**AC servo motor, 1.5 kW, with built-in position encoder**

**Who needs it and why**
- Builders of feeders and packaging machines index a load many times a minute. They need a motor that starts and stops fast and knows its position at power-up.

**Ratings**
- 4.8 N m at 3000 rpm, 11.9 N m peak, 4500 rpm maximum
- Rotor inertia at most 2.5 kg cm²
- Position absolute, 22 bits a turn; turns are counted while the machine is off

**Supply**
- 200 V class three-phase amplifier, up to 11 A continuous and 30 A peak
- The amplifier also gives 5 V and a 3.6 V backup battery

**Must fit**
- Mounting: flange 100 square, four 9 mm holes on a 115 mm circle, pilot 95 h7 × 3 mm
- Shaft end: plain, 24 h6 × 40 mm, tip 45 mm ahead of the mounting face
- Runout: shaft end 0.02, pilot 0.04, face 0.05 mm
- Customers' cables: MS3102-pattern power receptacle, size 22-23; ten-pin CM10 encoder receptacle

**Limits**
- 190 mm behind the mounting face
- 110 mm above the shaft's axis, 55 mm below it and to each side
- 6 kg

**Loads and life**
- 686 N across the shaft's tip and 196 N along it, together
- 20,000 h basic bearing life at 3000 rpm

**Environment**
- Air up to 40 °C, bolted to a metal machine
- IP65, except where the shaft passes; may sit on an oil-filled gearbox
- Shaft end and power contacts stay clean in transit

**Volume and shop**
- 5,000 a year
- We machine, wind, balance and assemble. Suppliers offer castings, forgings, extrusions, sheet metal, laminations, sintered parts, plastics, rubber, circuit boards, heat treatment and coatings.

The designer's answer:

Stations are millimetres behind the mounting face.

**What the shaft has to carry**

1. **Load cases.** The bearings' centres lie at 14.5 and 123, and the shaft's tip at −45. The front bearing therefore takes 686 × 168 / 108.5 = 1,062 N, and the rear one 376 N. The 24 mm shaft end sees 686 × 40 / 1,357 = 20 MPa at its root; even tripled by the notch there, that is far below C45's fatigue limit, about 250 MPa. Inertia and length will decide the layout, not strength.

**A rotor thin enough to start fast, short enough to fit**

2. **Rotor 40 mm across, core 75 mm long.** For a given torque, D²L is fixed, so inertia rises with D². The steel hub (0.6), magnets (0.7) and sleeve (0.05) make 1.35 kg cm²; shaft ends, bearing rings and small parts add 0.7, for 2.1 in all.
   - At 50 mm across, the active part grows to 2.1 and the total to 2.8: over the limit.
   - At 32 mm, the core must be 117 long and the body 212: also over.

3. **Twelve tooth coils, eight poles.** The end turns stand 7 mm out of the core. A distributed winding needs about 20 at each end, which would make the body 196 long.

4. **Winding.** Each coil has 24 turns of 1.18 mm wire, four coils in series to a phase, in star. With about 1.0 T in the gap, torque is 1.5 × √2 × 0.866 × 96 × 1.0 × 0.0405 × 0.075 × 9.3 A = 5.0 N m; iron and seal drag leave about 4.8. With saturation, I estimate 24.5 A at peak. At 4500 rpm the back-EMF is about 206 V peak between lines, under the 283 V that rectified 200 V gives.

5. **A core that opens.** The slot mouths are only 2.6 mm wide. The 0.5 mm laminations form a chain on thin hinges, laid out straight for winding. This gives the nozzle 13 mm between shoes. The core is then rolled shut and welded at its seam. A class F laminate of aramid and polyester lines the slots; PPS-GF40 insulators cover the tooth ends.

6. **Magnets.** Three rings of eight NdFeB magnets, 3.7 mm thick, are bonded to the shaft's hub. Cogging repeats every 15°, so the rings are stepped by 5°. At 4500 rpm each 9 g magnet pulls outward with 36 N. The 0.15 mm stainless sleeve could hold them alone at 13 MPa. The running gap is 0.5 mm.

**Bearings that allow assembly from one end**

7. **Front 6206 fixed, rear 6203 sliding.** With 1,062 N radial and 316 N axial (196 plus the 120 N spring), the front bearing's equivalent load is about 1,220 N: (19.5 / 1.22)³ million turns, or 22,000 h. A 6205, at about 14.8 kN, would last only about 10,000 h. A plate clamps the front outer ring. The rear ring slides in its greased seat, so the shaft can grow with heat; an O-ring keeps it from creeping round. At 40 mm outside, it passes through the 41 mm stator bore, already on its shaft.

**Gripping the core and shedding its heat**

8. **Extruded 6061-T6 frame, shrunk on.** The fit is 0.18 mm on 88. At 120 °C about 0.06 remains, which still holds some 390 N m at a friction of 0.1. Average hoop stress is 70,000 × 0.18 / 88 = 143 MPa, and an estimated 180 in the 4 mm corner walls. A die-cast A380 frame, yielding near 160, would give way. The corners are cut back to clear the mounting bolts.

9. **No fan.** An estimated 200 W leaves through frame and flange into the machine. A fan would have to fit in the 19.5 mm left behind the encoder.

10. **Die-cast A380 brackets.** At 5,000 a year, casting forms the ribs and pockets; turning makes the seats. Both spigots fit H6 bores with at most 0.044 mm of play, for the sake of face runout.

**Twenty-four coil ends to three leads**

11. **A ring-shaped board.** Joining 24 ends by hand invites errors. A four-layer FR4 board takes them all and makes the star point. Its 52 mm bore surrounds the rear bearing's housing, so the two share length. Three 1.5 mm² leads rise through a silicone grommet into the connector box. The earth lead ends on a bare pad of the frame. Bare lands on the box pass through its gaskets and earth it.

**Reading 22 bits on a motor bearing**

12. **Two read heads, opposite each other.** One step is 0.31 arc seconds. At the 19 mm track radius, 0.01 mm of eccentricity looks like 109 arc seconds to a single head; the mean of two cancels it. So the encoder needs no bearings of its own. 512 periods × 8192 steps make 22 bits. A ring magnet and Hall latches count turns on the battery.

**Keeping oil and water out**

13. **Seals.** A 30 × 45 × 7 lip seal faces outward, so that gearbox oil presses it shut; it runs at 7 m/s. O-rings of 1.5 mm cord, squeezed by 20%, close both spigots. Flat NBR gaskets close box, cover and receptacles.

**Making**
- Die cast, then machined: both brackets, connector box, encoder cover
- Extruded, sawn and bored: frame
- Stamped: laminations, bearing retainer
- Moulded: insulators, encoder base, grommet, dust cap
- Turned: shaft (seal track hardened, seats ground), balance rings, disc hub
- Cut from tube: magnet sleeve
- Die cut: slot liners, gaskets, label
- Etched: both boards
- Wound: coils
- Bought: magnets, bearings, seals, springs, code disc, receptacles, fasteners, shaft cap

**Assembly**
1. Bond the laminations, open the chain, insulate and wind it, roll it shut, weld and varnish.
2. Drop the core into the frame at 180 °C, along a key pin, down to the shoulder.
3. Lay out the leads, fit and solder the connection board, slide in the grommet, and fit the rear bracket.
4. Press the front balance ring onto the shaft, bond the magnets, add the rear ring and the sleeve, then balance. Press on the rear bearing, then the complete front end; fit the circlip.
5. Slide the rotor in from the front and nip four M4 screws, so that the spring can't lift the bracket off the frame. Shift the bracket until its face runs true, tighten the screws, and press in the seal.
6. Earth lug, box and power receptacle; test the insulation.
7. Encoder base, disc and board; calibrate, plug in the harness, close the cover.
8. Run, then cap the power receptacle and the shaft end.

For service, four screws open the encoder. A new disc or board needs calibrating again.

**Check against the brief**
- Torque within 11 and 30 A: to be tested; estimates are 9.3 and 24.5 A.
- 4500 rpm: voltage allows it at no load; the torque left after the winding's voltage drop is to be worked out, overspeed to be tested.
- Inertia: met by calculation, 2.1 of 2.5 kg cm².
- Shaft loads and life: met, 22,000 h front and over 50,000 h rear, for 20,000 asked.
- Position: resolution met; accuracy and turn count to be tested.
- Mounting sizes and receptacles: met as drawn, with 9 mm holes on 115, pilot 94.98, shaft end 23.99 × 40. The CM10's flange sizes are estimates, to be checked against its maker's drawing. The pilot's 95 mm rim is turned to the full 3 mm; with a 0.4 mm step it would stand only 2.6 mm high.
- Runout: shaft end and pilot to be tested; the face is set in assembly, but isn't yet shown to keep its 0.05 mm. Left as it falls, it could miss: the spigots' play alone can tilt the face by 0.047 mm on the bolt circle, before the rear seat's play. With up to 0.018 mm to each side in that G6 seat, it comes to (0.044 + 0.018) × 115 / 108.5 = 0.066 mm. The front bracket is therefore shifted within its play, under a dial gauge carried round by the shaft, before its screws are tightened; this costs assembly time. The rear bearing can then still move up to 0.036 mm across its seat, which tilts the face by 0.036 × 115 / 108.5 = 0.038 mm; so the gauge may show at most 0.01 mm. That 0.01 mm must also cover the face's flatness, and a tight front spigot may not shift far enough: before release, the rear seat needs a closer fit and the spigot a least play.
- Size: met; 170.5 behind the face (limit 190), 97.6 above the axis with the cap (110), 50 below and 50.2 to the side at the label (55).
- Mass: met, about 5 of 6 kg.
- 40 °C air: to be tested. The encoder board may reach 95 °C, so its chips are 125 °C grades; the class F liners limit the winding to 155 °C, and the FR4 connection board its ends to about 130 °C.
- IP65, and the lip seal against gearbox oil: to be tested.
- Transit: met for the power contacts and the shaft end. A polyethylene cap, closed at the tip, covers all 40 mm of the shaft end; wound film would cover 34 and leave the middle of the tip open. The encoder receptacle has no cap.
- 5,000 a year: the processes suit it; the hours for winding and for setting the face are still to be worked out.

Two more weak spots stay open. The peak current briefly exceeds the power contacts' 23 A rating: their maker must confirm that they bear it, or the buyer be asked for a larger receptacle. In the cold, the frame's corner walls may reach 240 MPa, about the alloy's minimum yield. The buyer must name the lowest temperature, and the 0.18 mm fit must be reduced if that calls for it; the first frames still get a cold test.

design.py (build123d, millimetres) builds the pieces and their assembly, and ends with product, the parts list, where each made piece names the folder of its shop programs. Its other words: bodies: what moves as one, the first standing still; joins: how the copies of a body hold; joints: a tree, each at 0 in the pose drawn; cables: drawn only; order: each copy with the way it comes from, and how far; show: about six seconds of the product at work; stands: false if it is held, hung or bolted down; mounted: what a wall, door or bench holds; in_place: wound, tied or threaded where it sits; carries: the load of its use; yearly: how many are made in a year; spec: the ratings, loads, sizes and flows of such a product; drives: what moves each axis; tools: tool points with their payload. Part 1 of 2:

FILE: design.py
"""AC servo motor, 1.5 kW, 100 mm flange, with a 22-bit absolute encoder.

Round pieces are built about their own Z, which points to the rear of the motor, with Y up.
A station is a distance behind the mounting face; a height is a distance above the shaft's axis.
Lists of points are (radius, z) or (x, y); a third number rounds that corner.
"""
import math

from build123d import *


# ---- Mounting face: IEC 60072 style flange FF115, pilot 95 h7, shaft end 24 h6 x 40
FLANGE, FLANGE_T, FLANGE_CORNER_D, FLANGE_CORNER_R = 100, 10, 135, 4
AXIS_HEIGHT = FLANGE / 2
MOUNT_PCD, MOUNT_D = 115, 9
BOLT_SEAT_D, FLANGE_WEB = 16, 9  # the flange has its full thickness at the bolt seats
PILOT_D, PILOT_H = 94.98, 3
SEAM_D, SEAM_W, SEAM_DEPTH = 88, 1, 1  # the ring groove in the pilot's face
SHAFT_D, SHAFT_OUT, SHAFT_USABLE = 23.99, 45, 40

# ---- Shop sizes
STOCK, RIM_STOCK = 0.3, 0.5  # on die-cast faces that are machined
FRONT_DRAFT, REAR_DRAFT = 1.6, 2  # on the brackets' outer walls
LEAD_IN, EDGE_BREAK, ROOT_R, RIB_ROOT_R = 0.5, 0.3, 0.4, 0.6
PITCH = {2.2: 0.8, 3: 0.5, 4: 0.7, 5: 0.8}
CLEAR = {2.2: 2.4, 3: 3.4, 4: 4.5, 5: 5.5}
DRILL_POINT = 140
GASKET_T, GASKET_GAP = 1, 0.8  # NBR sheet of 50 Shore A: free, and squeezed
CORD, GROOVE_DEPTH, GROOVE_W, GROOVE_FROM = 1.5, 1.2, 2.1, 1.8  # O-ring grooves

# ---- Frame
FRAME_AT, FRAME_L = 20, 108
FRAME_END = FRAME_AT + FRAME_L
TOP_W, SIDE_W, WAIST_D, CORNER_R, FRAME_CORNER_R = 66, 58, 96, 2.5, 1.5
FLUTE_W, FLUTE_DEPTH, FLUTE_IN = 2.2, 1.5, (5, 9.3)  # centres, in from the edge of each face
STATOR_D, REAR_BORE_D, EXTRUDED_BORE_D = 88, 86, 85
TIE_X, TIE_Y, TIE_CBORE_D, TIE_CBORE_DEPTH, TIE_THREAD = 28.5, 44.7, 9, 5, 12
DOWEL_AT, DOWEL_D, DOWEL_L, DOWEL_IN = (24, 41.6), 3, 8, 5
LEAD_SLOT_AT, LEAD_SLOT_L, LEAD_SLOT_W = 110.5, 24, 8
GROMMET_H, GROMMET_FIT, LEAD_D, LEAD_PITCH = 5.8, 0.4, 2, 10  # the outer leads rise through the gaps between the terminal insulators
KEY_AT, KEY_D, KEY_L, KEYWAY_FLOOR, KEYWAY_W = 82, 4, 8, 42.6, 4.4  # a pin under the box guides the core into the hot frame
EARTH_X, EARTH_AT, EARTH_THREAD = 14, 92.5, 5.5
SPOT_DEPTH, SPOT_D, EARTH_PAD_W, EARTH_PAD_L = 0.2, 5.5, 8, 19  # spot faces under the box's lands and the earth lug, masked from paint
LABEL_AT, LABEL_L, LABEL_W, LABEL_T = 74, 60, 30, 0.2

# ---- Front bracket, seal, bearings
NECK_INSET, SPIGOT_L, SPIGOT_PLAY = 0.8, 6, 0.02
SEAL_BORE, SEAL_D, SEAL_W = 30, 45, 7
SEAL_END = SEAL_W - PILOT_H
FRONT_BEARING, FRONT_BEARING_AT = (30, 62, 16), 6.5  # 6206: 34,000 h with 686 N on the tip at 3000 rpm, 22,000 h with 196 N of thrust as well
REAR_BEARING, REAR_BEARING_AT = (17, 40, 12), 117  # 6203
FRONT_RACE, REAR_RACE = (40.4, 9.5, 1.9), (24.4, 6.8, 1.2)  # the inner ring's outside diameter, the ball's, and the raceway's depth
RETAINER_AT = FRONT_BEARING_AT + FRONT_BEARING[2]
REAR_BEARING_END = REAR_BEARING_AT + REAR_BEARING[2]
FACE_PCD, FACE_CBORE_D, FACE_CBORE_FLOOR = 70, 15, 4.5
FACE_WASHER_D, FACE_WASHER_T = 14, 1
RETAINER_T, RETAINER_RECESS, RETAINER_BORE, RETAINER_RING_D, RETAINER_LOBE_R = 6, 3.5, 55, 70, 5
RETAINER_DOWEL_AT, RETAINER_DOWEL_HOLE_D = (0, -FACE_PCD / 2), 3.3
FRONT_HUB_END, FRONT_HUB_FACE_R, FRONT_WELL_FLOOR = RETAINER_AT - RETAINER_RECESS - 0.2, 40.5, 1.5  # the retainer bears on the outer ring alone
FRONT_HUB_CAST = FRONT_HUB_END + STOCK
CORINGS, CORING_W, CORING_FLOOR = [((45.6, 11.5), (45, 18)), ((43, 23.5), (40.2, 24.6)), ((10.5, 45.6), (18, 45))], 3.8, 4  # slots that thin the neck
TIE_CORING, TIE_CORING_FLOOR = ((27.8, 38.8), (28.6, 37.8)), TIE_CBORE_DEPTH + 2.5  # the slot beside each frame screw ends short of its counterbore
HUB_CORING_R, HUB_CORING_W, HUB_CORING_ARC, HUB_CORING_FLOOR = 26.3, 3.4, 88, 1  # pockets between seal and bearing shoulder
CLIP_T, CLIP_GROOVE_D, CLIP_GROOVE_W = 1.5, 28.6, 1.6  # DIN 471 for 30
WAVE_GAP, WAVE_T, WAVE_W, WAVES, WAVE_PRELOAD = 1.5, 0.4, 3.3, 4, 0.2  # free height 2.5 and 120 N as fitted; only 0.2 of that stroke is drawn

# ---- Rear bracket
REAR_T, REAR_HUB_D, BASE_PILOT_D, BASE_PILOT_H, REAR_HOLE_D = 6, 48, 26, 2, 14
REAR_FACE = FRAME_END + REAR_T
REAR_HUB_Z = REAR_BEARING_AT + 0.5 - FRAME_END
REAR_FLOOR_Z = REAR_BEARING_END + WAVE_GAP - FRAME_END
CREEP_RING_Z = REAR_BEARING_AT + REAR_BEARING[2] / 2 - FRAME_END  # an O-ring in the greased seat keeps the sliding outer ring from creeping round

SLOTS, SHEETS, SHEET_T, CORE_AT = 12, 150, 0.5, 34
SLOT_PITCH = 360 / SLOTS
CORE_L = SHEETS * SHEET_T
CORE_END = CORE_AT + CORE_L
SHRINK_FIT, STATOR_BORE = 0.18, 41  # the frame goes on at 180 C with 0.15 of play; in an H6 bore, 0.06 of the fit is left at 120 C
TOOTH_W, SHOE_BACK, SLOT_FLOOR, SLOT_MOUTH, SLOT_R = 6.8, 22, 38.5, 2.6, 0.8
# The core is a chain of twelve teeth. Eleven joints in the yoke hang on a thin hinge at the rim, and the twelfth is cut through.
# It is opened out straight for winding, which leaves 13 between the shoes for the nozzle, then rolled shut and laser welded in the seam's groove.
JOINT_R, FLOOR_HALF, HINGE_T, HINGE_HOLE_D, HINGE_RELIEF_W, HINGE_RELIEF, WELD_GROOVE = 38.4, 8, 0.5, 1, 2, 0.25, 1.9
JOINT_GAP = 0.02  # the sheared faces butt; they are drawn apart, and the seam without its weld
PEG_R, PEG_D, PEG_L = 40.8, 2, 3
LINER_T, LINER_OUT, LINER_GAP, FLAP_END = 0.25, 2.2, 0.03, 35.5  # wraps each coil side; the way round its ends to the iron is 2.45
WIRE_D, WIRE_PITCH, WIRE_BEND = 1.2, 1.3, 1.6  # 1.18 copper, 1.28 over its class 200 enamel, drawn as one rod
LAYERS = [range(12), range(10, -1, -1), range(1)]  # places in from the slot's floor: 24 turns, which begin and end at the outer wall
COIL_END = LINER_OUT + WIRE_BEND
WIRE_U = SLOT_FLOOR - LINER_T - WIRE_PITCH / 2
WIRE_V = TOOTH_W / 2 + LINER_T + WIRE_PITCH / 2
TAIL_U, TAIL_JOG_AT, TAIL_OUT, TAIL_POINT = 39, 2.8, 1, 0.4  # both ends step out into grooves of the terminal insulator
INSULATOR_WALL, INSULATOR_H, INSULATOR_W, TERMINAL_H, TERMINAL_T = 1.2, 7, 17.2, 8, 2.5
BOARD_PEG_AT, BOARD_PEG_D, BOARD_PEG_L = (-3.8, 39.8), 1.8, 3.6  # longer than the coil ends, so that the board is guided before it meets them
RING_D, RING_BORE, BOARD_T, COIL_HOLE_D, LEAD_HOLE_D = 84, 52, 1.6, 1.5, 1.8
RING_AT = CORE_END + TERMINAL_H
LEAD_PLACES = ((35.5, -SLOT_PITCH / 2), (39.5, 0), (35.5, SLOT_PITCH / 2))  # U, V, W: radius, and angle from the top

# ---- Rotor: 8 poles, running gap 0.5
POLES, MAGNETS_IN_ROW, MAGNET_ARC, MAGNET_T, GLUE = 8, 3, 42, 3.7, 0.05
SKEW = 360 / math.lcm(POLES, SLOTS) / MAGNETS_IN_ROW  # from one ring of magnets to the next, against cogging
MAGNET_L = CORE_L / MAGNETS_IN_ROW
HUB_D, COLLAR_D, REAR_SHOULDER_D, TAIL_D, STUB_D = 32, 36, 22, 12, 10
FRONT_RING_BORE, REAR_RING_BORE, BALANCE_T, MAGNET_END_GAP = 33, 28, 5, 0.2  # each balance ring has its own short seat and shoulder
RING_FIT, JOURNAL_FIT = 0.07, 0.012
SLEEVE_D, SLEEVE_T, SLEEVE_LAP = 40, 0.15, 3  # 0.1 a side is left for glue over the thickest magnets
ROTOR_R = HUB_D / 2 + GLUE + MAGNET_T
STUB_AT, SHAFT_END, STUB_THREAD = 136.5, 143, 9.5
REAR_CENTRE_D, REAR_CENTRE_BORE, REAR_CENTRE_DEPTH = 5.3, 3.2, 2.6  # DIN 332 D M3
HUB_PIN_AT, HUB_PIN_D, HUB_PIN_L, STUB_KEYWAY_DEPTH = 140, 2.5, 6, 1  # clocks the disc hub to the poles
CENTRE_D, CENTRE_DRILL_D, CENTRE_DEPTH = 3.8, 2, 5
RELIEF_W, RELIEF_DEPTH = 2, 0.3

# ---- Connector box; receptacle of the MS3102 pattern, shell size 22, thread 1 3/8-18 UNEF
BOX_AT, BOX_FOOT, BOX_FOOT_T, BOX_W, BOX_H, BOX_DRAFT = 94.5, 45, 2, 42.6, 23, 2
BOX_ROOM, BOX_ROOF, BOX_HOLE_D, BOX_THREAD = 37.6, 3, 32, 7
POWER_FLANGE, POWER_FLANGE_T, POWER_HOLES, POWER_SHELL_D, POWER_H = 40.5, 3, 31.75, 34.9, 21.4
POWER_BACK_D, POWER_BACK_L, POWER_CUP_L, POWER_PIN_R = 30, 7, 4, 8.5
LAND_D = 5  # bare lands round the screws pass through both gaskets: they earth the box and stop the squeeze
BOX_SEAT = FLANGE / 2 + GASKET_GAP
POWER_SEAT = BOX_SEAT + BOX_H + GASKET_GAP
CAP_D, CAP_H, CAP_RIM_D, CAP_TOP = 39.4, 16.2, 42, 1.6
CAP_WALL, CAP_RIB_W, CAP_GRIP = 1.5, 0.9, 0.35

# ---- Encoder
# Two reflective read heads face the disc from opposite sides of the axis. The mean of their angles cancels what is left of the disc's
# eccentricity and the rear bearing's float. Each bears 0.4 of offset and a gap of 1.3 to 2.3; the pegs place it within 0.2.
BASE_D, BASE_H, BASE_WALL, BASE_FLOOR = 62, 16.3, 1.8, 2.2
BASE_SCREW_R, BASE_SCREW_ANGLE, BASE_THREAD, POST_R, POST_ANGLE, POST_D = 25, 30, 7, 27.2, 90, 5
BASE_PEG_AT, BASE_PEG_D = (-28, 0), 3
TRACK_R, LOCATOR_R, LOCATOR_D = 19, 28.3, 2
DISC_AT, DISC_D, DISC_BORE, DISC_T = 146.5, 44, 18, 1
DISC_SHIFT = 0.15  # room in the glue to centre the track under a microscope, to 0.005 on the hub's bore
DISC_HUB_AT, DISC_HUB_D, DISC_FLANGE_D, DISC_HUB_WEB = 137, 20, 26, 2
COUNT_MAGNET, COUNT_MAGNET_SUNK = (8, 14, 2), 1.5
BOARD_AT = REAR_FACE + BASE_H
HEADER_AT, HEADER_PINS, HEADER_PITCH, PIN_HOLE_D = (0, -13), 6, 2, 0.75  # JST PH
COVER_AT, BODY_L = REAR_FACE + GASKET_GAP, 170.5
COVER_D, COVER_L, COVER_WALL, COVER_RIM, COVER_RIM_T = 80, BODY_L - COVER_AT, 2.5, 2, 5
COVER_GASKET_W = 3  # a narrow band, which the four screws squeeze all round at 0.6 N m
EAR_X, EAR_Y, EAR_R = 42.5, 21, 5
TURRET_W, PAD_HEIGHT, PAD_T, PAD_HOLE_D, SIGNAL_Z, SIGNAL_THREAD = 30, 42, 7.5, 16, 19, 4.8
TURRET_H, PAD_FROM = PAD_HEIGHT + 1.2, COVER_RIM_T + 1
SIGNAL_FLANGE, SIGNAL_FLANGE_T, SIGNAL_HOLES, SIGNAL_SHELL_D, SIGNAL_H = 25.4, 2, 18.26, 17, 17  # estimated for the CM10 series
SIGNAL_BACK_D, SIGNAL_BACK_L, SIGNAL_CUP_L, SIGNAL_PITCH = 15, 6, 2.5, 2.8
SIGNAL_SEAT = PAD_HEIGHT + GASKET_GAP

# ---- Shipping cap on the shaft end: its wall, and the room left at the tip
SHAFT_CAP_T, SHAFT_CAP_ROOM = 1, 0.5

SEMS_WASHERS = {3: (6.5, 0.5, 0.8), 4: (8, 0.8, 1)}  # plain washer's diameter and thickness, spring washer's thickness


# ================================================================ sketches and tools
def figure(points, plane=Plane.XY):
    """A closed figure through the points, with its rounded corners."""
    with BuildSketch(plane) as sketch:
        with BuildLine():
            Polyline([p[:2] for p in points], close=True)
        make_face()
        for x, y, radius in (p for p in points if len(p) == 3):
            fillet(sketch.vertices().sort_by_distance((x, y, 0))[0], radius)
    face = sketch.sketch.face()
    return face if face.normal_at().dot(plane.z_dir) > 0 else -face


def section(points):
    """Half of a round piece's section, to revolve about Z."""
    return figure(points, Plane.XZ)


def round_tool(points):
    """A drill, core pin or boring cut, by its half section."""
    with BuildPart() as tool:
        revolve(section(points), Axis.Z)
    return tool.part


def drafted(sketch, height, angle):
    """A sketch drawn out along Z (down, if the height is negative), its sides leaning in by the draft angle."""
    with BuildPart() as block:
        extrude(sketch, abs(height), dir=(0, 0, height))
    way = Plane((0, 0, sketch.center().Z), z_dir=(0, 0, height))
    return Part([solid.draft([f for f in solid.faces() if abs(f.normal_at().Z) < 0.01], way, angle) for solid in block.solids()])


def tip(d):
    """Length of a drill's point."""
    return d / 2 / math.tan(math.radians(DRILL_POINT / 2))


def tap_drill_depth(m, depth):
    """Full diameter of the tap drill: 1.5 pitches under the thread."""
    return depth + 1.5 * PITCH[m]


def tapped_hole(m, depth):
    """A blind tapped hole, down from z = 0."""
    core, deep = m - PITCH[m], tap_drill_depth(m, depth)
    return round_tool([(0, 0), (m / 2, 0), (m / 2, -depth), (core / 2, -depth), (core / 2, -deep), (0, -deep - tip(core))])


def dowel_hole(d, depth):
    """A blind hole with a lead-in, down from z = 0."""
    return round_tool([(0, 0), (d / 2 + 0.3, 0), (d / 2, -0.3), (d / 2, -depth), (0, -depth - tip(d))])


def broken_mouth(d):
    """The edge break of a hole that goes down from z = 0."""
    return round_tool([(0, 0), (d / 2 + EDGE_BREAK, 0), (0, -d / 2 - EDGE_BREAK)])


def outer_edges(part, z):
    """The outline of a piece's widest flat face at that height."""
    faces = part.faces().filter_by(Plane.XY).filter_by_position(Axis.Z, z - 0.01, z + 0.01)
    return max(faces, key=lambda face: face.bounding_box().diagonal).outer_wire().edges()


def polar(radius, angle):
    return radius * math.cos(math.radians(angle)), radius * math.sin(math.radians(angle))


def corners(x, y):
    return [(x, y), (-x, y), (-x, -y), (x, -y)]


def ring_of(radius, count, start=0):
    return [polar(radius, start + k * 360 / count) for k in range(count)]


TIES, EARS = corners(TIE_X, TIE_Y), corners(EAR_X, EAR_Y)
MOUNTS, FACE_SCREWS = ring_of(MOUNT_PCD / 2, 4, 45), ring_of(FACE_PCD / 2, 3, 90)
BASE_SCREWS, POSTS = ring_of(BASE_SCREW_R, 3, BASE_SCREW_ANGLE), ring_of(POST_R, 3, POST_ANGLE)
POWER_SCREWS, SIGNAL_SCREWS = corners(POWER_HOLES / 2, POWER_HOLES / 2), corners(SIGNAL_HOLES / 2, SIGNAL_HOLES / 2)
DOWN = Rot(180, 0, 0)


def flange_outline(z, grown=0):
    with BuildSketch(Plane.XY.offset(z)) as sketch:
        Rectangle(FLANGE + 2 * grown, FLANGE + 2 * grown)
        Circle(FLANGE_CORNER_D / 2 + grown, mode=Mode.INTERSECT)
        fillet(sketch.vertices(), FLANGE_CORNER_R + grown)
    return sketch.sketch


def body_outline(z, inset=0, corner=CORNER_R):
    """The square body, its corners relieved for the mounting bolts."""
    with BuildSketch(Plane.XY.offset(z)) as sketch:
        Rectangle(TOP_W - 2 * inset, FLANGE - 2 * inset)
        Rectangle(FLANGE - 2 * inset, SIDE_W - 2 * inset)
        Circle(WAIST_D / 2 - inset)
        fillet(sketch.vertices(), corner)
    return sketch.sketch


def spigot_profile(bore, way):
    """A bracket's spigot from its tip to its root at z = 0, with the O-ring groove; way: 1 rearward, -1 forward."""
    r, floor = (bore - SPIGOT_PLAY) / 2, bore / 2 - GROOVE_DEPTH
    points = [(r - 0.4, SPIGOT_L), (r, SPIGOT_L - 1), (r, GROOVE_FROM + GROOVE_W), (floor, GROOVE_FROM + GROOVE_W), (floor, GROOVE_FROM), (r, GROOVE_FROM), (r, 0, ROOT_R)]
    return [(p[0], way * p[1], *p[2:]) for p in points]


def moved(points, dz):
    return [(p[0], p[1] + dz, *p[2:]) for p in points]


# ================================================================ housing
FRONT_SEAT_R = FRONT_BEARING[1] / 2 + 0.005
FRONT_SEAL_BORE = [(SEAL_D / 2 + LEAD_IN, -PILOT_H), (SEAL_D / 2, 1 - PILOT_H), (SEAL_D / 2, SEAL_END, ROOT_R), (SEAL_D / 2 - 1.5, SEAL_END)]
FRONT_PILOT = [(SEAM_D / 2 - EDGE_BREAK, -PILOT_H), (SEAM_D / 2, EDGE_BREAK - PILOT_H), (SEAM_D / 2, SEAM_DEPTH - PILOT_H), (SEAM_D / 2 + SEAM_W, SEAM_DEPTH - PILOT_H),
               (SEAM_D / 2 + SEAM_W, EDGE_BREAK - PILOT_H), (SEAM_D / 2 + SEAM_W + EDGE_BREAK, -PILOT_H),
               (PILOT_D / 2 - LEAD_IN, -PILOT_H), (PILOT_D / 2, LEAD_IN - PILOT_H), (PILOT_D / 2, 0, ROOT_R)]
FRONT_SPIGOT = moved(spigot_profile(STATOR_D, 1), FRAME_AT)
FRONT_SEAT = [(FRONT_HUB_FACE_R, FRONT_HUB_END, ROOT_R), (FRONT_SEAT_R + LEAD_IN, FRONT_HUB_END), (FRONT_SEAT_R, FRONT_HUB_END - LEAD_IN), (FRONT_SEAT_R, FRONT_BEARING_AT, ROOT_R),
              (FRONT_SEAT_R - 3.8, FRONT_BEARING_AT), (FRONT_SEAT_R - 3.8, FRONT_BEARING_AT - 0.8, ROOT_R), (SEAL_D / 2 - 1.5, FRONT_BEARING_AT - 0.8)]


def front_bracket_casting():
    """As it leaves the die, which parts on the mounting face."""
    nose, neck_end, end = -PILOT_H - STOCK, FRAME_AT + STOCK, FRAME_AT + SPIGOT_L + STOCK
    seal, seat, spigot = SEAL_D / 2 - 0.3, FRONT_SEAT_R - 0.3, STATOR_D / 2 + 0.4
    with BuildPart() as part:
        extrude(flange_outline(-STOCK, RIM_STOCK), FLANGE_WEB + STOCK, taper=FRONT_DRAFT)
        extrude(body_outline(FLANGE_WEB, NECK_INSET), neck_end - FLANGE_WEB, taper=FRONT_DRAFT)
        fillet(part.faces().filter_by(Plane.XY).sort_by(Axis.Z)[1].inner_wires()[0].edges(), RIB_ROOT_R)
        with BuildSketch(Plane.XY.offset(FLANGE_WEB)):
            with Locations(MOUNTS):
                Circle(BOLT_SEAT_D / 2 + 0.3)
        extrude(amount=FLANGE_T - FLANGE_WEB, taper=15)
        revolve(section([(0, nose), (PILOT_D / 2 + 0.4, nose), (PILOT_D / 2 + 0.6, -STOCK), (spigot + 0.3, -STOCK), (spigot + 0.3, neck_end), (spigot, end), (0, end)]), Axis.Z)
        # The well between bearing hub and spigot
        revolve(section([(0, end), (0, FRONT_HUB_CAST), (seat + 3.5, FRONT_HUB_CAST), (seat + 4.1, FRONT_WELL_FLOOR, 1), (spigot - 3.3, FRONT_WELL_FLOOR, 1), (spigot - 2.7, end)]), Axis.Z, mode=Mode.SUBTRACT)
        # Bosses behind the face screws and under the retainer's dowel, and two ribs
        with BuildSketch(Plane.XY.offset(FRONT_WELL_FLOOR - 1)):
            with PolarLocations(FACE_PCD / 2, 3, 90):
                Circle(FACE_CBORE_D / 2 + 2)
        extrude(amount=FACE_CBORE_FLOOR + 3.5 - FRONT_WELL_FLOOR, taper=4)
        with BuildSketch(Plane.XY.offset(FRONT_WELL_FLOOR - 1)):
            with PolarLocations(FACE_PCD / 2, 3, 90):
                Polygon((-3, -5.1), (1.5, -5.1), (7.5, -1.4), (7.5, 1.4), (1.5, 5.1), (-3, 5.1), align=None)
            with PolarLocations(FACE_PCD / 2 + 2, 2, 30, 240):
                Rectangle(12, 3)
            with Locations(Pos(*RETAINER_DOWEL_AT) * Rot(0, 0, -90)):
                Polygon((-2, -4.6), (7.5, -1), (7.5, 1), (-2, 4.6), align=None)
        extrude(amount=FRONT_HUB_CAST + 1 - FRONT_WELL_FLOOR, taper=2.2)
        fillet([e for e in part.edges(Select.NEW) if e.center().Z < FRONT_HUB_END], RIB_ROOT_R)
        # Cored bores and holes
        revolve(section([(0, nose), (seal, nose), (seal - 0.45, SEAL_END - STOCK, 0.7), (seal - 1.6, SEAL_END - STOCK), (seal - 1.8, FRONT_BEARING_AT + STOCK),
                         (seat - 0.6, FRONT_BEARING_AT + STOCK, 1), (seat, FRONT_HUB_CAST), (0, FRONT_HUB_CAST)]), Axis.Z, mode=Mode.SUBTRACT)
        with Locations(FACE_SCREWS):
            add(round_tool([(0, nose), (FACE_CBORE_D / 2 - 0.25, nose), (FACE_CBORE_D / 2 - 0.6, FACE_CBORE_FLOOR - STOCK, 0.5), (2.5, FACE_CBORE_FLOOR - STOCK),
                            (1.9, FRONT_HUB_CAST), (0, FRONT_HUB_CAST)]), mode=Mode.SUBTRACT)
        with Locations(TIES):
            add(round_tool([(0, -STOCK), (TIE_CBORE_D / 2 - 0.3, -STOCK), (TIE_CBORE_D / 2 - 0.7, TIE_CBORE_DEPTH - STOCK), (2.1, TIE_CBORE_DEPTH - STOCK), (1.4, neck_end), (0, neck_end)]), mode=Mode.SUBTRACT)
        with Locations(MOUNTS):
            add(round_tool([(0, -STOCK), (MOUNT_D / 2 - 0.3, -STOCK), (MOUNT_D / 2 - 0.85, FLANGE_T), (0, FLANGE_T)]), mode=Mode.SUBTRACT)
        for corings, floor in ((CORINGS, CORING_FLOOR), ([TIE_CORING], TIE_CORING_FLOOR)):
            with BuildSketch(Plane.XY.offset(neck_end), mode=Mode.PRIVATE) as slots:
                for a, b in corings:
                    for start, stop in zip(corners(*a), corners(*b)):
                        SlotCenterPoint((Vector(start) + Vector(stop)) / 2, stop, CORING_W)
            add(drafted(slots.sketch, floor - neck_end, 2.4), mode=Mode.SUBTRACT)
        with BuildSketch(Plane.XY.offset(FRONT_BEARING_AT + STOCK + 1), mode=Mode.PRIVATE) as pockets:
            for middle in (30, 150, 270):
                SlotArc(Edge.make_circle(HUB_CORING_R, start_angle=middle - HUB_CORING_ARC / 2, end_angle=middle + HUB_CORING_ARC / 2), HUB_CORING_W)
        add(drafted(pockets.sketch, HUB_CORING_FLOOR - FRONT_BEARING_AT - STOCK - 1, 3), mode=Mode.SUBTRACT)
        for floor in (CORING_FLOOR, TIE_CORING_FLOOR, HUB_CORING_FLOOR):
            fillet(part.faces().filter_by(Plane.XY).filter_by_position(Axis.Z, floor - 0.01, floor + 0.01).edges(), RIB_ROOT_R)
    return part.part


def on_flange_rim(edge):
    return abs(edge.position_at(0.5).length) > FLANGE / 2 - 0.01


def flange_back_break():
    """The edge break round the back of the flange; beside the neck it runs out in the root radius."""
    with BuildPart() as tool:
        extrude(flange_outline(FLANGE_WEB - EDGE_BREAK, RIM_STOCK), EDGE_BREAK + 0.1)
        extrude(flange_outline(FLANGE_WEB - EDGE_BREAK), EDGE_BREAK + 0.1, taper=45, mode=Mode.SUBTRACT)
    return tool.part


def make_front_bracket():
    end = FRAME_AT + SPIGOT_L
    with BuildPart() as part:
        add(front_bracket_casting())
        revolve(section([*FRONT_SEAL_BORE[::-1], *FRONT_PILOT, (FLANGE, 0), (FLANGE, FRAME_AT), *FRONT_SPIGOT[::-1], (FRONT_SEAT[0][0], end), *FRONT_SEAT]), Axis.Z, mode=Mode.INTERSECT)
        extrude(flange_outline(-PILOT_H), end + PILOT_H, mode=Mode.INTERSECT)
        chamfer(outer_edges(part, 0).filter_by(on_flange_rim), EDGE_BREAK)
        chamfer(outer_edges(part, FRAME_AT), EDGE_BREAK)
        add(flange_back_break(), mode=Mode.SUBTRACT)
        with Locations(MOUNTS):
            Hole(MOUNT_D / 2)
        with Locations(FACE_SCREWS), Locations(DOWN):
            CounterBoreHole(CLEAR[5] / 2, FACE_CBORE_D / 2, FACE_CBORE_FLOOR)
        with Locations(TIES), Locations(DOWN):
            CounterBoreHole(CLEAR[4] / 2, TIE_CBORE_D / 2, TIE_CBORE_DEPTH)
        for places, z, d in ((MOUNTS, 0, MOUNT_D), (TIES, 0, TIE_CBORE_D), (FACE_SCREWS, -PILOT_H, FACE_CBORE_D)):
            with Locations([Pos(x, y, z) * DOWN for x, y in places]):
                add(broken_mouth(d), mode=Mode.SUBTRACT)
        with Locations([(x, y, FLANGE_T) for x, y in MOUNTS]):
            add(broken_mouth(MOUNT_D), mode=Mode.SUBTRACT)
        with Locations((*DOWEL_AT, FRAME_AT)):
            add(dowel_hole(DOWEL_D + 0.1, DOWEL_L - DOWEL_IN + 1), mode=Mode.SUBTRACT)
        with Locations((*RETAINER_DOWEL_AT, FRONT_HUB_END)):
            add(dowel_hole(DOWEL_D - 0.02, DOWEL_IN + 1), mode=Mode.SUBTRACT)
    return part.part


FRAME_BORE = [(STATOR_D / 2 + 0.6, 0), (STATOR_D / 2, 1.2), (STATOR_D / 2, CORE_END - FRAME_AT), (REAR_BORE_D / 2, CORE_END - FRAME_AT),
              (REAR_BORE_D / 2, FRAME_L - 1.2), (REAR_BORE_D / 2 + 0.6, FRAME_L)]
BOX_SCREWS = [(x, BOX_AT - FRAME_AT + z) for x, z in POWER_SCREWS]  # across and along the frame's top


def frame_profile():
    """The extruded section; the flutes on sides and underside repeat those on top"""
    with BuildSketch() as sketch:
        add(body_outline(0, corner=FRAME_CORNER_R))
        for turn, width in ((0, TOP_W), (90, SIDE_W), (180, TOP_W), (270, SIDE_W)):
            with Locations(Rot(0, 0, turn)), Locations([(side * (width / 2 - x), FLANGE / 2) for side in (1, -1) for x in FLUTE_IN]):
                RectangleRounded(FLUTE_W, 2 * FLUTE_DEPTH, 0.6, mode=Mode.SUBTRACT)
        lips = [v for v in sketch.vertices() if max(abs(v.X), abs(v.Y)) > FLANGE / 2 - 0.01 and min(abs(v.X), abs(v.Y)) < (TOP_W if abs(v.Y) > abs(v.X) else SIDE_W) / 2 - FRAME_CORNER_R - 0.1]
        fillet(lips, 0.5)
        Circle(EXTRUDED_BORE_D / 2, mode=Mode.SUBTRACT)
    return sketch.sketch


def make_frame():
    top = Plane((0, FLANGE / 2, 0), x_dir=(-1, 0, 0), z_dir=(0, 1, 0))
    with BuildPart() as part:
        extrude(frame_profile(), FRAME_L)
        chamfer(outer_edges(part, 0) + outer_edges(part, FRAME_L), EDGE_BREAK)
        revolve(section([(0, 0), *FRAME_BORE, (0, FRAME_L)]), Axis.Z, mode=Mode.SUBTRACT)
        for z, way in ((0, DOWN), (FRAME_L, Rot(0, 0, 0))):
            with Locations([Pos(x, y, z) * way for x, y in TIES]):
                add(tapped_hole(4, TIE_THREAD), mode=Mode.SUBTRACT)
            with Locations(Pos(*DOWEL_AT, z) * way):
                add(dowel_hole(DOWEL_D - 0.02, DOWEL_IN + 1), mode=Mode.SUBTRACT)
        with Locations(top), Locations(BOX_SCREWS):
            add(tapped_hole(3, BOX_THREAD), mode=Mode.SUBTRACT)
            Hole(SPOT_D / 2, SPOT_DEPTH)
        with BuildSketch(top):
            with Locations((EARTH_X - (EARTH_PAD_L - EARTH_PAD_W) / 2, EARTH_AT - FRAME_AT)):
                SlotOverall(EARTH_PAD_L, EARTH_PAD_W)
        extrude(amount=-SPOT_DEPTH, mode=Mode.SUBTRACT)
        with Locations(top), Locations((EARTH_X, EARTH_AT - FRAME_AT, -SPOT_DEPTH)):
            add(tapped_hole(4, EARTH_THREAD), mode=Mode.SUBTRACT)
        with Locations(top), Locations((0, KEY_AT - FRAME_AT)):
            add(dowel_hole(KEY_D - 0.02, KEY_L), mode=Mode.SUBTRACT)
        with BuildSketch(top):
            with Locations((0, LEAD_SLOT_AT - FRAME_AT)):
                SlotOverall(LEAD_SLOT_L, LEAD_SLOT_W)
        extrude(amount=-10, mode=Mode.SUBTRACT)
    return part.part


REAR_SEAT_R = REAR_BEARING[1] / 2 + 0.01  # G6
REAR_SPIGOT = spigot_profile(REAR_BORE_D, -1)
REAR_SEAT = [(REAR_SEAT_R + LEAD_IN, REAR_HUB_Z), (REAR_SEAT_R, REAR_HUB_Z + LEAD_IN), (REAR_SEAT_R, REAR_FLOOR_Z, ROOT_R), (REAR_HOLE_D / 2, REAR_FLOOR_Z)]
REAR_PILOT = [(BASE_PILOT_D / 2 - 0.55, REAR_T + BASE_PILOT_H), (BASE_PILOT_D / 2 - 0.05, REAR_T + BASE_PILOT_H - LEAD_IN), (BASE_PILOT_D / 2 - 0.05, REAR_T, ROOT_R)]


def rear_bracket_casting():
    """As it leaves the die, which parts on the face toward the frame"""
    end, back, spigot, seat, hub = -SPIGOT_L - STOCK, REAR_T + STOCK, REAR_BORE_D / 2 + 0.4, REAR_SEAT_R - 0.3, REAR_HUB_D / 2
    with BuildPart() as part:
        extrude(body_outline(-STOCK, NECK_INSET), back + STOCK, taper=REAR_DRAFT)
        revolve(section([(0, end), (spigot, end), (spigot + 0.3, -STOCK), (BASE_PILOT_D / 2 + 0.6, -STOCK), (BASE_PILOT_D / 2 + 0.6, back),
                         (BASE_PILOT_D / 2 + 0.4, back + BASE_PILOT_H), (0, back + BASE_PILOT_H)]), Axis.Z)
        revolve(section([(spigot - 3.6, end), (spigot - 4.2, REAR_FLOOR_Z, 1.5), (hub + 0.4, REAR_FLOOR_Z, 1.5), (hub + 0.15, end)]), Axis.Z, mode=Mode.SUBTRACT)
        revolve(section([(0, end), (hub + 0.15, end), (hub, REAR_HUB_Z, 0.8), (0, REAR_HUB_Z)]), Axis.Z)
        # Six ribs; three carry bosses for the encoder's screws
        with BuildSketch(Plane.XY.offset(REAR_FLOOR_Z + 1)) as ribs:
            with PolarLocations((hub + spigot) / 2 - 2, 6, BASE_SCREW_ANGLE):
                Rectangle(spigot - hub, 3.2)
        with BuildSketch(Plane.XY.offset(REAR_FLOOR_Z + 1)) as bosses:
            with Locations(BASE_SCREWS):
                Circle(4)
        add([extrude(-face, height, taper=3, mode=Mode.PRIVATE) for sketch, height in ((ribs, 6), (bosses, 8.5)) for face in sketch.sketch.faces()])
        fillet(part.edges(Select.NEW), RIB_ROOT_R)
        revolve(section([(0, REAR_HUB_Z), (seat, REAR_HUB_Z), (seat - 0.6, REAR_FLOOR_Z - STOCK, 1), (REAR_HOLE_D / 2 - 0.3, REAR_FLOOR_Z - STOCK),
                         (REAR_HOLE_D / 2 - 0.75, back + BASE_PILOT_H), (0, back + BASE_PILOT_H)]), Axis.Z, mode=Mode.SUBTRACT)
    return part.part


def make_rear_bracket():
    hub = REAR_HUB_D / 2 + 8
    with BuildPart() as part:
        add(rear_bracket_casting())
        revolve(section([*REAR_SEAT, (REAR_HOLE_D / 2, REAR_T + BASE_PILOT_H), *REAR_PILOT, (FLANGE, REAR_T), (FLANGE, 0), *REAR_SPIGOT[::-1],
                         (hub, -SPIGOT_L), (hub, REAR_HUB_Z - 1), (REAR_SEAT[0][0], REAR_HUB_Z - 1)]), Axis.Z, mode=Mode.INTERSECT)
        chamfer(outer_edges(part, 0) + outer_edges(part, REAR_T), EDGE_BREAK)
        with Locations((0, 0, CREEP_RING_Z)):
            Cylinder(REAR_BEARING[1] / 2 + GROOVE_DEPTH, GROOVE_W, mode=Mode.SUBTRACT)
        with Locations(TIES):
            Hole(CLEAR[4] / 2)
        with Locations(EARS):
            Hole(3 / 2)
        with Locations(BASE_PEG_AT):
            Hole(BASE_PEG_D / 2 + 0.05)
        with Locations([(x, y, REAR_T) for x, y in BASE_SCREWS]):
            add(tapped_hole(3, BASE_THREAD), mode=Mode.SUBTRACT)
        with Locations(Pos(*DOWEL_AT) * DOWN):
            add(dowel_hole(DOWEL_D + 0.1, DOWEL_L - DOWEL_IN + 1), mode=Mode.SUBTRACT)
    return part.part


def retainer_outline():
    with BuildSketch() as sketch:
        Circle(RETAINER_RING_D / 2)
        with Locations(*FACE_SCREWS, RETAINER_DOWEL_AT):
            Circle(RETAINER_LOBE_R)
        fillet([v for v in sketch.vertices() if abs(Vector(v).length - RETAINER_RING_D / 2) < 0.01 and abs(v.Y) > 1], 2.5)
    return sketch.sketch


RETAINER_SEAT = [(FRONT_BEARING[1] / 2 + 0.1 + LEAD_IN, 0), (FRONT_BEARING[1] / 2 + 0.1, LEAD_IN), (FRONT_BEARING[1] / 2 + 0.1, RETAINER_RECESS, ROOT_R), (RETAINER_BORE / 2 - 1, RETAINER_RECESS)]


def make_bearing_retainer():
    """Its recess centres it on the bearing and a dowel clocks it; three screws at 1 N m clamp the outer ring with 3 kN."""
    with BuildPart() as part:
        extrude(retainer_outline(), RETAINER_T)
        Hole(RETAINER_BORE / 2)
        revolve(section([(0, 0), *RETAINER_SEAT, (0, RETAINER_RECESS)]), Axis.Z, mode=Mode.SUBTRACT)
        with Locations(FACE_SCREWS):
            Hole(5 / 2)
        with Locations(RETAINER_DOWEL_AT):
            Hole(RETAINER_DOWEL_HOLE_D / 2)
    return part.part


def make_rating_label():
    with BuildPart() as part:
        with BuildSketch():
            RectangleRounded(LABEL_L, LABEL_W, 2)
        extrude(amount=LABEL_T)
    return part.part


# ================================================================ stator
def beside_tooth(u, v):
    """A point of a slot that lies on Y: u along the tooth to its right, v from that tooth's middle."""
    sin, cos = math.sin(math.radians(SLOT_PITCH / 2)), math.cos(math.radians(SLOT_PITCH / 2))
    return u * sin - v * cos, u * cos + v * sin


def slot_edge(u, gap):
    """How far from the tooth's middle a line lies that keeps the gap from the slot's middle."""
    half = math.radians(SLOT_PITCH / 2)
    return (u * math.sin(half) - gap) / math.cos(half)


def slot_outline():
    """Its floor slopes in toward the joint, where the yoke gives up iron to the hinge."""
    right = [(SLOT_MOUTH / 2, STATOR_BORE / 2 - 1), beside_tooth(SHOE_BACK, slot_edge(SHOE_BACK, SLOT_MOUTH / 2)),
             *[(*beside_tooth(u, v), SLOT_R) for u, v in ((SHOE_BACK, TOOTH_W / 2), (SLOT_FLOOR, TOOTH_W / 2), (SLOT_FLOOR, FLOOR_HALF))]]
    return [*right, (0, JOINT_R), *[(-p[0], *p[1:]) for p in right[::-1]]]


CORE_R = (STATOR_D + SHRINK_FIT) / 2
HINGE_HOLE_R = CORE_R - HINGE_RELIEF - HINGE_T - HINGE_HOLE_D / 2
SEAM_ANGLE = 180 + SLOT_PITCH / 2  # from the top
PEGS = ring_of(PEG_R, SLOTS)


def rim_notch(width, floor):
    return [(width / 2, floor), (width / 2, CORE_R + 0.5), (-width / 2, CORE_R + 0.5), (-width / 2, floor)]


KEYWAY, HINGE_NOTCH, SEAM_NOTCH = rim_notch(KEYWAY_W, KEYWAY_FLOOR), rim_notch(HINGE_RELIEF_W, CORE_R - HINGE_RELIEF), rim_notch(HINGE_RELIEF_W, CORE_R - WELD_GROOVE)


def make_stator_lamination():
    with BuildPart() as part:
        with BuildSketch():
            Circle(CORE_R)
            Circle(STATOR_BORE / 2, mode=Mode.SUBTRACT)
            with PolarLocations(0, SLOTS, SLOT_PITCH / 2):
                add(figure(slot_outline()), mode=Mode.SUBTRACT)
                add(figure(HINGE_NOTCH), mode=Mode.SUBTRACT)
                Rectangle(JOINT_GAP, HINGE_HOLE_R, align=(Align.CENTER, Align.MIN), mode=Mode.SUBTRACT)
            with PolarLocations(HINGE_HOLE_R, SLOTS, SLOT_PITCH / 2):
                Circle(HINGE_HOLE_D / 2, mode=Mode.SUBTRACT)
            with Locations(Rot(0, 0, SEAM_ANGLE)):
                add(figure(SEAM_NOTCH), mode=Mode.SUBTRACT)
            with Locations(PEGS):
                Circle(PEG_D / 2, mode=Mode.SUBTRACT)
            add(figure(KEYWAY), mode=Mode.SUBTRACT)
        extrude(amount=SHEET_T)
    return part.part


def liner_back():
    """The film's outer face (v, u): the flap in the slot's middle, then along shoe, tooth and floor to the joint."""
    joint, knee = Vector(polar(JOINT_R, 90 - SLOT_PITCH / 2)), Vector(FLOOR_HALF, SLOT_FLOOR)
    return [Vector(slot_edge(FLAP_END, LINER_GAP), FLAP_END), Vector(slot_edge(SHOE_BACK, LINER_GAP), SHOE_BACK),
            Vector(TOOTH_W / 2, SHOE_BACK), Vector(TOOTH_W / 2, SLOT_FLOOR), knee, knee + (joint - knee) * 0.9]


def make_slot_liner():
    """Lines one side of a tooth. Its flap is folded over the finished coil: it shuts the slot's mouth and parts the phases."""
    back = liner_back()
    inward = [(b - a).normalized().cross(Vector(0, 0, 1)) for a, b in zip(back, back[1:])]
    face = [p + (a + b) * (LINER_T / (1 + a.dot(b))) for p, a, b in zip(back, inward[:1] + inward, inward + inward[-1:])]

    def bent(points, radius):
        return [(p.X, p.Y, radius) if 0 < k < len(points) - 1 else (p.X, p.Y) for k, p in enumerate(points)]

    with BuildPart() as part:
        extrude(figure(bent(back, SLOT_R) + bent(face, SLOT_R - LINER_T)[::-1]), CORE_L + 2 * LINER_OUT)
    return part.part


SADDLE_H = COIL_END - WIRE_PITCH / 2
WALL_U = SLOT_FLOOR + 0.05


def insulator_body(wall_t, wall_h):
    """Stands on a tooth's end: a saddle for the coil between two walls, and a peg in the yoke."""
    inner, half = SHOE_BACK - 0.05, TOOTH_W / 2 - 0.05
    with BuildPart() as part:
        extrude(figure([(-half, 0), (half, 0), (half, SADDLE_H, 1), (-half, SADDLE_H, 1)], Plane.XZ.offset(-inner + 0.5)), inner - WALL_U - 1)
        with BuildSketch():
            with Locations((0, inner - 0.55)):
                Rectangle(TOOTH_W + 2.6, 1.1)
        extrude(amount=INSULATOR_H - 1, taper=0.6)
        with BuildSketch():
            with Locations((0, WALL_U + wall_t / 2)):
                Rectangle(INSULATOR_W, wall_t)
        extrude(amount=wall_h, taper=0.6)
        with BuildSketch():
            with Locations((0, PEG_R - 0.3)):
                Rectangle(4, 3.4)
        extrude(amount=INSULATOR_WALL, taper=2)
        with Locations((0, PEG_R)):
            add(round_tool([(0, 0), (PEG_D / 2 - 0.03, 0), (PEG_D / 2 - 0.06, 0.4 - PEG_L), (PEG_D / 2 - 0.35, -PEG_L), (0, -PEG_L)]))
        # The saddle is cored from below
        with BuildSketch():
            with Locations((0, (inner + WALL_U) / 2)):
                Rectangle(2 * (half - INSULATOR_WALL), WALL_U - inner - 0.4)
        room = extrude(amount=SADDLE_H - INSULATOR_WALL, taper=2, mode=Mode.PRIVATE)
        add(room.fillet(0.5, room.edges().group_by(Axis.Z)[-1].filter_by(Axis.Y)), mode=Mode.SUBTRACT)
    return part.part


def make_tooth_insulator():
    return insulator_body(1.4, INSULATOR_H)


def make_terminal_insulator():
    """At the rear: its outer wall grips both coil ends in grooves, and carries the connection board on a peg."""
    r, top, grip = BOARD_PEG_D / 2, TERMINAL_H + BOARD_PEG_L, WIRE_D / 2 + 0.01
    with BuildPart() as part:
        add(insulator_body(TERMINAL_T, TERMINAL_H))
        with Locations(BOARD_PEG_AT):
            add(round_tool([(0, TERMINAL_H), (r, TERMINAL_H), (r - 0.03, top - 1), (r - 0.5, top), (0, top)]))
        with BuildSketch(Plane.XY.offset(TAIL_JOG_AT - 0.4)):
            with Locations([(v, u - 1) for v, u in COIL_TAILS]):
                SlotCenterToCenter(2, 2 * grip, rotation=90)
        extrude(amount=TERMINAL_H, taper=-0.5, mode=Mode.SUBTRACT)
        # The wall is notched in the middle, where a phase lead passes
        extrude(figure([(-1.3, LINER_OUT, 0.8), (1.3, LINER_OUT, 0.8), (1.6, TERMINAL_H), (-1.6, TERMINAL_H)], Plane.XZ.offset(-WALL_U)), -4, mode=Mode.SUBTRACT)
    return part.part


def coil_turns():
    """Each turn's place beside the tooth (v, u) and its height over the core's ends, in the order of winding."""
    return [(WIRE_V + n * WIRE_PITCH, WIRE_U - k * WIRE_PITCH, COIL_END + n * WIRE_PITCH) for n, places in enumerate(LAYERS) for k in places]


def coil_corners():
    """The wire's corners, from one tail to the other."""
    turns = coil_turns()
    rear = [CORE_L + z for z in (TAIL_JOG_AT, *[over for _, _, over in turns[1:]], TAIL_JOG_AT)]
    wound = [p for (v, u, over), enters, leaves in zip(turns, rear, rear[1:]) for p in ((v, u, enters), (v, u, -over), (-v, u, -over), (-v, u, leaves))]
    first, last = ([(v, TAIL_U, z + TAIL_U - u), (v, TAIL_U, CORE_L + TERMINAL_H + BOARD_T + TAIL_OUT)] for v, u, z in (wound[0], wound[-1]))
    return [*first[::-1], *wound, *last]


COIL_TAILS = [coil_corners()[k][:2] for k in (0, -1)]


def make_coil():
    """Both ends are stripped, pressed into their grooves and cropped to a point; they run rearward through the connection board."""
    with BuildPart() as part:
        with BuildLine() as wire:
            FilletPolyline(coil_corners(), radius=WIRE_BEND)
        with BuildSketch(Plane(coil_corners()[0])):
            Circle(WIRE_D / 2)
        sweep(path=wire.wire())
        chamfer(part.faces().filter_by(GeomType.PLANE).edges(), TAIL_POINT)
    return part.part


LEAD_PADS = [polar(radius, 90 + angle) for radius, angle in LEAD_PLACES]
BOARD_PEG_HOLE_D = BOARD_PEG_D + 0.3


def make_connection_board():
    with BuildPart() as part:
        with BuildSketch():
            Circle(RING_D / 2)
            Circle(RING_BORE / 2, mode=Mode.SUBTRACT)
            with PolarLocations(0, SLOTS), Locations(COIL_TAILS):
                Circle(COIL_HOLE_D / 2, mode=Mode.SUBTRACT)
            with PolarLocations(0, SLOTS), Locations(BOARD_PEG_AT):
                Circle(BOARD_PEG_HOLE_D / 2, mode=Mode.SUBTRACT)
            with Locations(LEAD_PADS):
                Circle(LEAD_HOLE_D / 2, mode=Mode.SUBTRACT)
        extrude(amount=BOARD_T)
    return part.part


# ================================================================ rotor
FRONT_JOURNAL_R, REAR_JOURNAL_R = (FRONT_BEARING[0] + JOURNAL_FIT) / 2, (REAR_BEARING[0] + JOURNAL_FIT) / 2  # k5
SEAL_TRACK_R, HUB_R, STUB_R = SEAL_BORE / 2 - 0.015, HUB_D / 2, STUB_D / 2 - 0.005
FRONT_RING_SEAT_R, REAR_RING_SEAT_R = (FRONT_RING_BORE + RING_FIT) / 2, (REAR_RING_BORE + RING_FIT) / 2
SHOULDER_AT, HUB_AT, HUB_END = SHAFT_USABLE - SHAFT_OUT, CORE_AT - BALANCE_T, CORE_END + MAGNET_END_GAP
REAR_RING_SEAT_END = HUB_END + BALANCE_T + LEAD_IN
CLIP_GROOVE_AT = FRONT_BEARING_AT - CLIP_GROOVE_W

SHAFT_FRONT = [(SHAFT_D / 2 - LEAD_IN, -SHAFT_OUT), (SHAFT_D / 2, LEAD_IN - SHAFT_OUT), (SHAFT_D / 2, SHOULDER_AT, ROOT_R), (SEAL_TRACK_R - 0.6, SHOULDER_AT), (SEAL_TRACK_R, SHOULDER_AT + 1.2),
               (SEAL_TRACK_R, CLIP_GROOVE_AT), (CLIP_GROOVE_D / 2, CLIP_GROOVE_AT), (CLIP_GROOVE_D / 2, FRONT_BEARING_AT), (FRONT_JOURNAL_R, FRONT_BEARING_AT),
               (FRONT_JOURNAL_R, RETAINER_AT - RELIEF_W), (FRONT_JOURNAL_R - RELIEF_DEPTH, RETAINER_AT - RELIEF_W), (FRONT_JOURNAL_R - RELIEF_DEPTH, RETAINER_AT),
               (COLLAR_D / 2 - LEAD_IN, RETAINER_AT), (COLLAR_D / 2, RETAINER_AT + LEAD_IN)]
SHAFT_REAR = [(STUB_R - LEAD_IN, SHAFT_END), (STUB_R, SHAFT_END - LEAD_IN), (STUB_R, STUB_AT, ROOT_R), (TAIL_D / 2, STUB_AT), (TAIL_D / 2, REAR_BEARING_END + 0.5, ROOT_R),
              (REAR_JOURNAL_R - LEAD_IN, REAR_BEARING_END + 0.5), (REAR_JOURNAL_R, REAR_BEARING_END - 0.5), (REAR_JOURNAL_R, REAR_BEARING_AT + RELIEF_W),
              (REAR_JOURNAL_R - RELIEF_DEPTH, REAR_BEARING_AT + RELIEF_W), (REAR_JOURNAL_R - RELIEF_DEPTH, REAR_BEARING_AT), (REAR_SHOULDER_D / 2, REAR_BEARING_AT),
              (REAR_SHOULDER_D / 2, REAR_RING_SEAT_END, 1), (REAR_RING_SEAT_R - 0.3, REAR_RING_SEAT_END), (REAR_RING_SEAT_R, REAR_RING_SEAT_END - 1), (REAR_RING_SEAT_R, HUB_END, ROOT_R),
              (HUB_R, HUB_END), (HUB_R, CORE_AT), (FRONT_RING_SEAT_R, CORE_AT - 1.2), (FRONT_RING_SEAT_R, HUB_AT, ROOT_R), (COLLAR_D / 2, HUB_AT)]
STUB_KEYWAY_W, STUB_KEYWAY_FLOOR, STUB_KEYWAY_AT = HUB_PIN_D + 0.04, STUB_D / 2 - STUB_KEYWAY_DEPTH, HUB_PIN_AT - 0.5


def centre_hole(mouth, bore, depth, point=0):
    """A 60 degree centre, down from z = 0."""
    return round_tool([(0, 0), (mouth / 2, 0), (bore / 2, (bore - mouth) / 2 / math.tan(math.radians(30))), (bore / 2, -depth), (0, -depth - point)])


def make_shaft():
    """Ground between the centres in its two ends."""
    with BuildPart() as part:
        revolve(section([(0, -SHAFT_OUT), *SHAFT_FRONT, *SHAFT_REAR[::-1], (0, SHAFT_END)]), Axis.Z)
        with Locations(Pos(0, 0, -SHAFT_OUT) * DOWN):
            add(centre_hole(CENTRE_D, CENTRE_DRILL_D, CENTRE_DEPTH, tip(CENTRE_DRILL_D)), mode=Mode.SUBTRACT)
        with Locations((0, 0, SHAFT_END)):
            add(tapped_hole(3, STUB_THREAD), mode=Mode.SUBTRACT)
            add(centre_hole(REAR_CENTRE_D, REAR_CENTRE_BORE, REAR_CENTRE_DEPTH, tip(REAR_CENTRE_BORE)), mode=Mode.SUBTRACT)
        with BuildSketch(Plane.XZ.offset(-STUB_KEYWAY_FLOOR)):
            with Locations((0, SHAFT_END)):
                SlotCenterToCenter(2 * (SHAFT_END - STUB_KEYWAY_AT), STUB_KEYWAY_W, rotation=90)
        extrude(amount=-STUB_KEYWAY_DEPTH, mode=Mode.SUBTRACT)
    return part.part


def make_magnet():
    r, edge = HUB_R + GLUE, 0.2
    with BuildPart() as part:
        revolve(section([(r, 0), (ROTOR_R - edge, 0), (ROTOR_R, edge), (ROTOR_R, MAGNET_L - edge), (ROTOR_R - edge, MAGNET_L), (r, MAGNET_L)]), Axis.Z, MAGNET_ARC)
    return part.part


RING_CONE = BALANCE_T + MAGNET_END_GAP - SLEEVE_LAP  # the long lead-in on the rear of the rim, which guides the sleeve


def balance_ring(bore):
    r = bore / 2
    return round_tool([(r + LEAD_IN, 0), (ROTOR_R - LEAD_IN, 0), (ROTOR_R, LEAD_IN), (ROTOR_R, BALANCE_T - RING_CONE), (ROTOR_R - LEAD_IN, BALANCE_T),
                       (r + LEAD_IN, BALANCE_T), (r, BALANCE_T - LEAD_IN), (r, LEAD_IN)])


def make_balance_ring():
    """Passes free over the magnets' seat, and is pressed up to the collar."""
    return balance_ring(FRONT_RING_BORE)


def make_rear_balance_ring():
    """Is pressed up to the hub's end, clear of the magnets."""
    return balance_ring(REAR_RING_BORE)


def make_magnet_sleeve():
    with BuildPart() as part:
        with BuildSketch():
            Circle(SLEEVE_D / 2)
            Circle(SLEEVE_D / 2 - SLEEVE_T, mode=Mode.SUBTRACT)
        extrude(amount=CORE_L + 2 * SLEEVE_LAP)
    return part.part


# ================================================================ connector box and cap
def box_room():
    """The box's mouth: a square with a pillar in each corner."""
    half, pillar = BOX_ROOM / 2, POWER_HOLES / 2 - 3.4
    quarter = [(half, pillar, 2), (pillar, pillar, 3), (pillar, half, 2)]
    return [(*tuple(Vector(x, y).rotate(Axis.Z, turn))[:2], r) for turn in (0, 90, 180, 270) for x, y, r in quarter]


BOX_BOTTOM, BOX_TOP = -GASKET_GAP - SPOT_DEPTH, BOX_H + GASKET_GAP  # the lands' faces


def connector_box_casting():
    """As it leaves the die, which parts under the foot."""
    with BuildPart() as part:
        with BuildSketch():
            RectangleRounded(BOX_FOOT, BOX_FOOT, 3)
        extrude(amount=BOX_FOOT_T, taper=3)
        with BuildSketch(Plane.XY.offset(BOX_FOOT_T)):
            RectangleRounded(BOX_W, BOX_W, 3)
        extrude(amount=BOX_H - BOX_FOOT_T, taper=BOX_DRAFT)
        fillet(part.edges().group_by(Axis.Z)[-1], 0.7)
        fillet([e for e in part.edges() if abs(e.center().Z - BOX_FOOT_T) < 0.01 and max(abs(e.center().X), abs(e.center().Y)) < BOX_W / 2 + 0.01 and e.center().length < BOX_W * 0.7], 0.8)
        room = drafted(figure(box_room()), BOX_H - BOX_ROOF, 2.2)
        add(room.fillet(0.8, room.edges().group_by(Axis.Z)[-1]), mode=Mode.SUBTRACT)
        revolve(section([(0, BOX_H - BOX_ROOF - 1), (BOX_HOLE_D / 2 + 0.4, BOX_H - BOX_ROOF - 1), (BOX_HOLE_D / 2, BOX_H), (0, BOX_H)]), Axis.Z, mode=Mode.SUBTRACT)
        with Locations(POWER_SCREWS):
            add(round_tool([(0, BOX_BOTTOM - STOCK), (LAND_D / 2, BOX_BOTTOM - STOCK), (LAND_D / 2 + 0.15, 0), (LAND_D / 2 + 0.15, BOX_H), (LAND_D / 2, BOX_TOP + STOCK), (0, BOX_TOP + STOCK)]))
    return part.part


def make_connector_box():
    """Its screws, at 0.6 N m, clamp receptacle, lands and frame metal to metal."""
    with BuildPart() as part:
        add(connector_box_casting())
        with Locations((0, 0, BOX_BOTTOM)):
            Box(2 * BOX_FOOT, 2 * BOX_FOOT, BOX_TOP - BOX_BOTTOM, align=(Align.CENTER, Align.CENTER, Align.MIN), mode=Mode.INTERSECT)
        with Locations(POWER_SCREWS):
            Hole(CLEAR[3] / 2)
    return part.part


def make_box_gasket():
    with BuildPart() as part:
        with BuildSketch():
            RectangleRounded(BOX_FOOT, BOX_FOOT, 3)
            add(figure([(x * 0.9, y * 0.9, r) if max(abs(x), abs(y)) < BOX_ROOM / 2 - 1 else (*(v * 0.9 if abs(v) < BOX_ROOM / 2 - 1 else v for v in (x, y)), r) for x, y, r in box_room()]), mode=Mode.SUBTRACT)
            with Locations(POWER_SCREWS):
                Circle(SPOT_D / 2, mode=Mode.SUBTRACT)
        extrude(amount=GASKET_T)
    return part.part


def make_power_gasket():
    return receptacle_plate(POWER_FLANGE, POWER_SCREWS, BOX_HOLE_D, GASKET_T, SPOT_D)


def make_lead_grommet():
    """Is slid down the phase leads into the frame's slot, and grips them; the core below and the box above keep it in."""
    with BuildPart() as part:
        with BuildSketch():
            SlotOverall(LEAD_SLOT_L + GROMMET_FIT, LEAD_SLOT_W + GROMMET_FIT)
            with GridLocations(LEAD_PITCH, 0, len(LEAD_PLACES), 1):
                Circle(LEAD_D / 2, mode=Mode.SUBTRACT)
        extrude(amount=GROMMET_H)
        chamfer(part.edges().group_by(Axis.Z)[0], LEAD_IN)
    return part.part


def make_dust_cap():
    """Three ribs grip the crests of the receptacle's thread, and the skirt springs out between them; the underside of its top lies on z = 0."""
    r, crest, mouth = CAP_D / 2, POWER_SHELL_D / 2, CAP_TOP - CAP_H
    with BuildPart() as part:
        revolve(section([(0, 0), (r - CAP_WALL, 0, 0.5), (r - CAP_WALL + 0.15, mouth), (r - 0.15, mouth), (r, 0.4, 0.5),
                         (CAP_RIM_D / 2, 0.4), (CAP_RIM_D / 2 - 0.1, CAP_TOP), (0, CAP_TOP)]), Axis.Z)
        with BuildSketch():
            with PolarLocations(crest - CAP_GRIP + 1, 3, 90):
                Rectangle(2, CAP_RIB_W)
        extrude(amount=mouth + 1, taper=0.6)
        revolve(section([(0, mouth), (crest + 0.8, mouth), (crest + 0.8, mouth + 1), (crest - 0.6, mouth + 3.5), (0, mouth + 3.5)]), Axis.Z, mode=Mode.SUBTRACT)
    return part.part


# ================================================================ encoder
LOCATORS = ring_of(LOCATOR_R, 2)
LOCATOR_HOLE_D = LOCATOR_D + 0.1
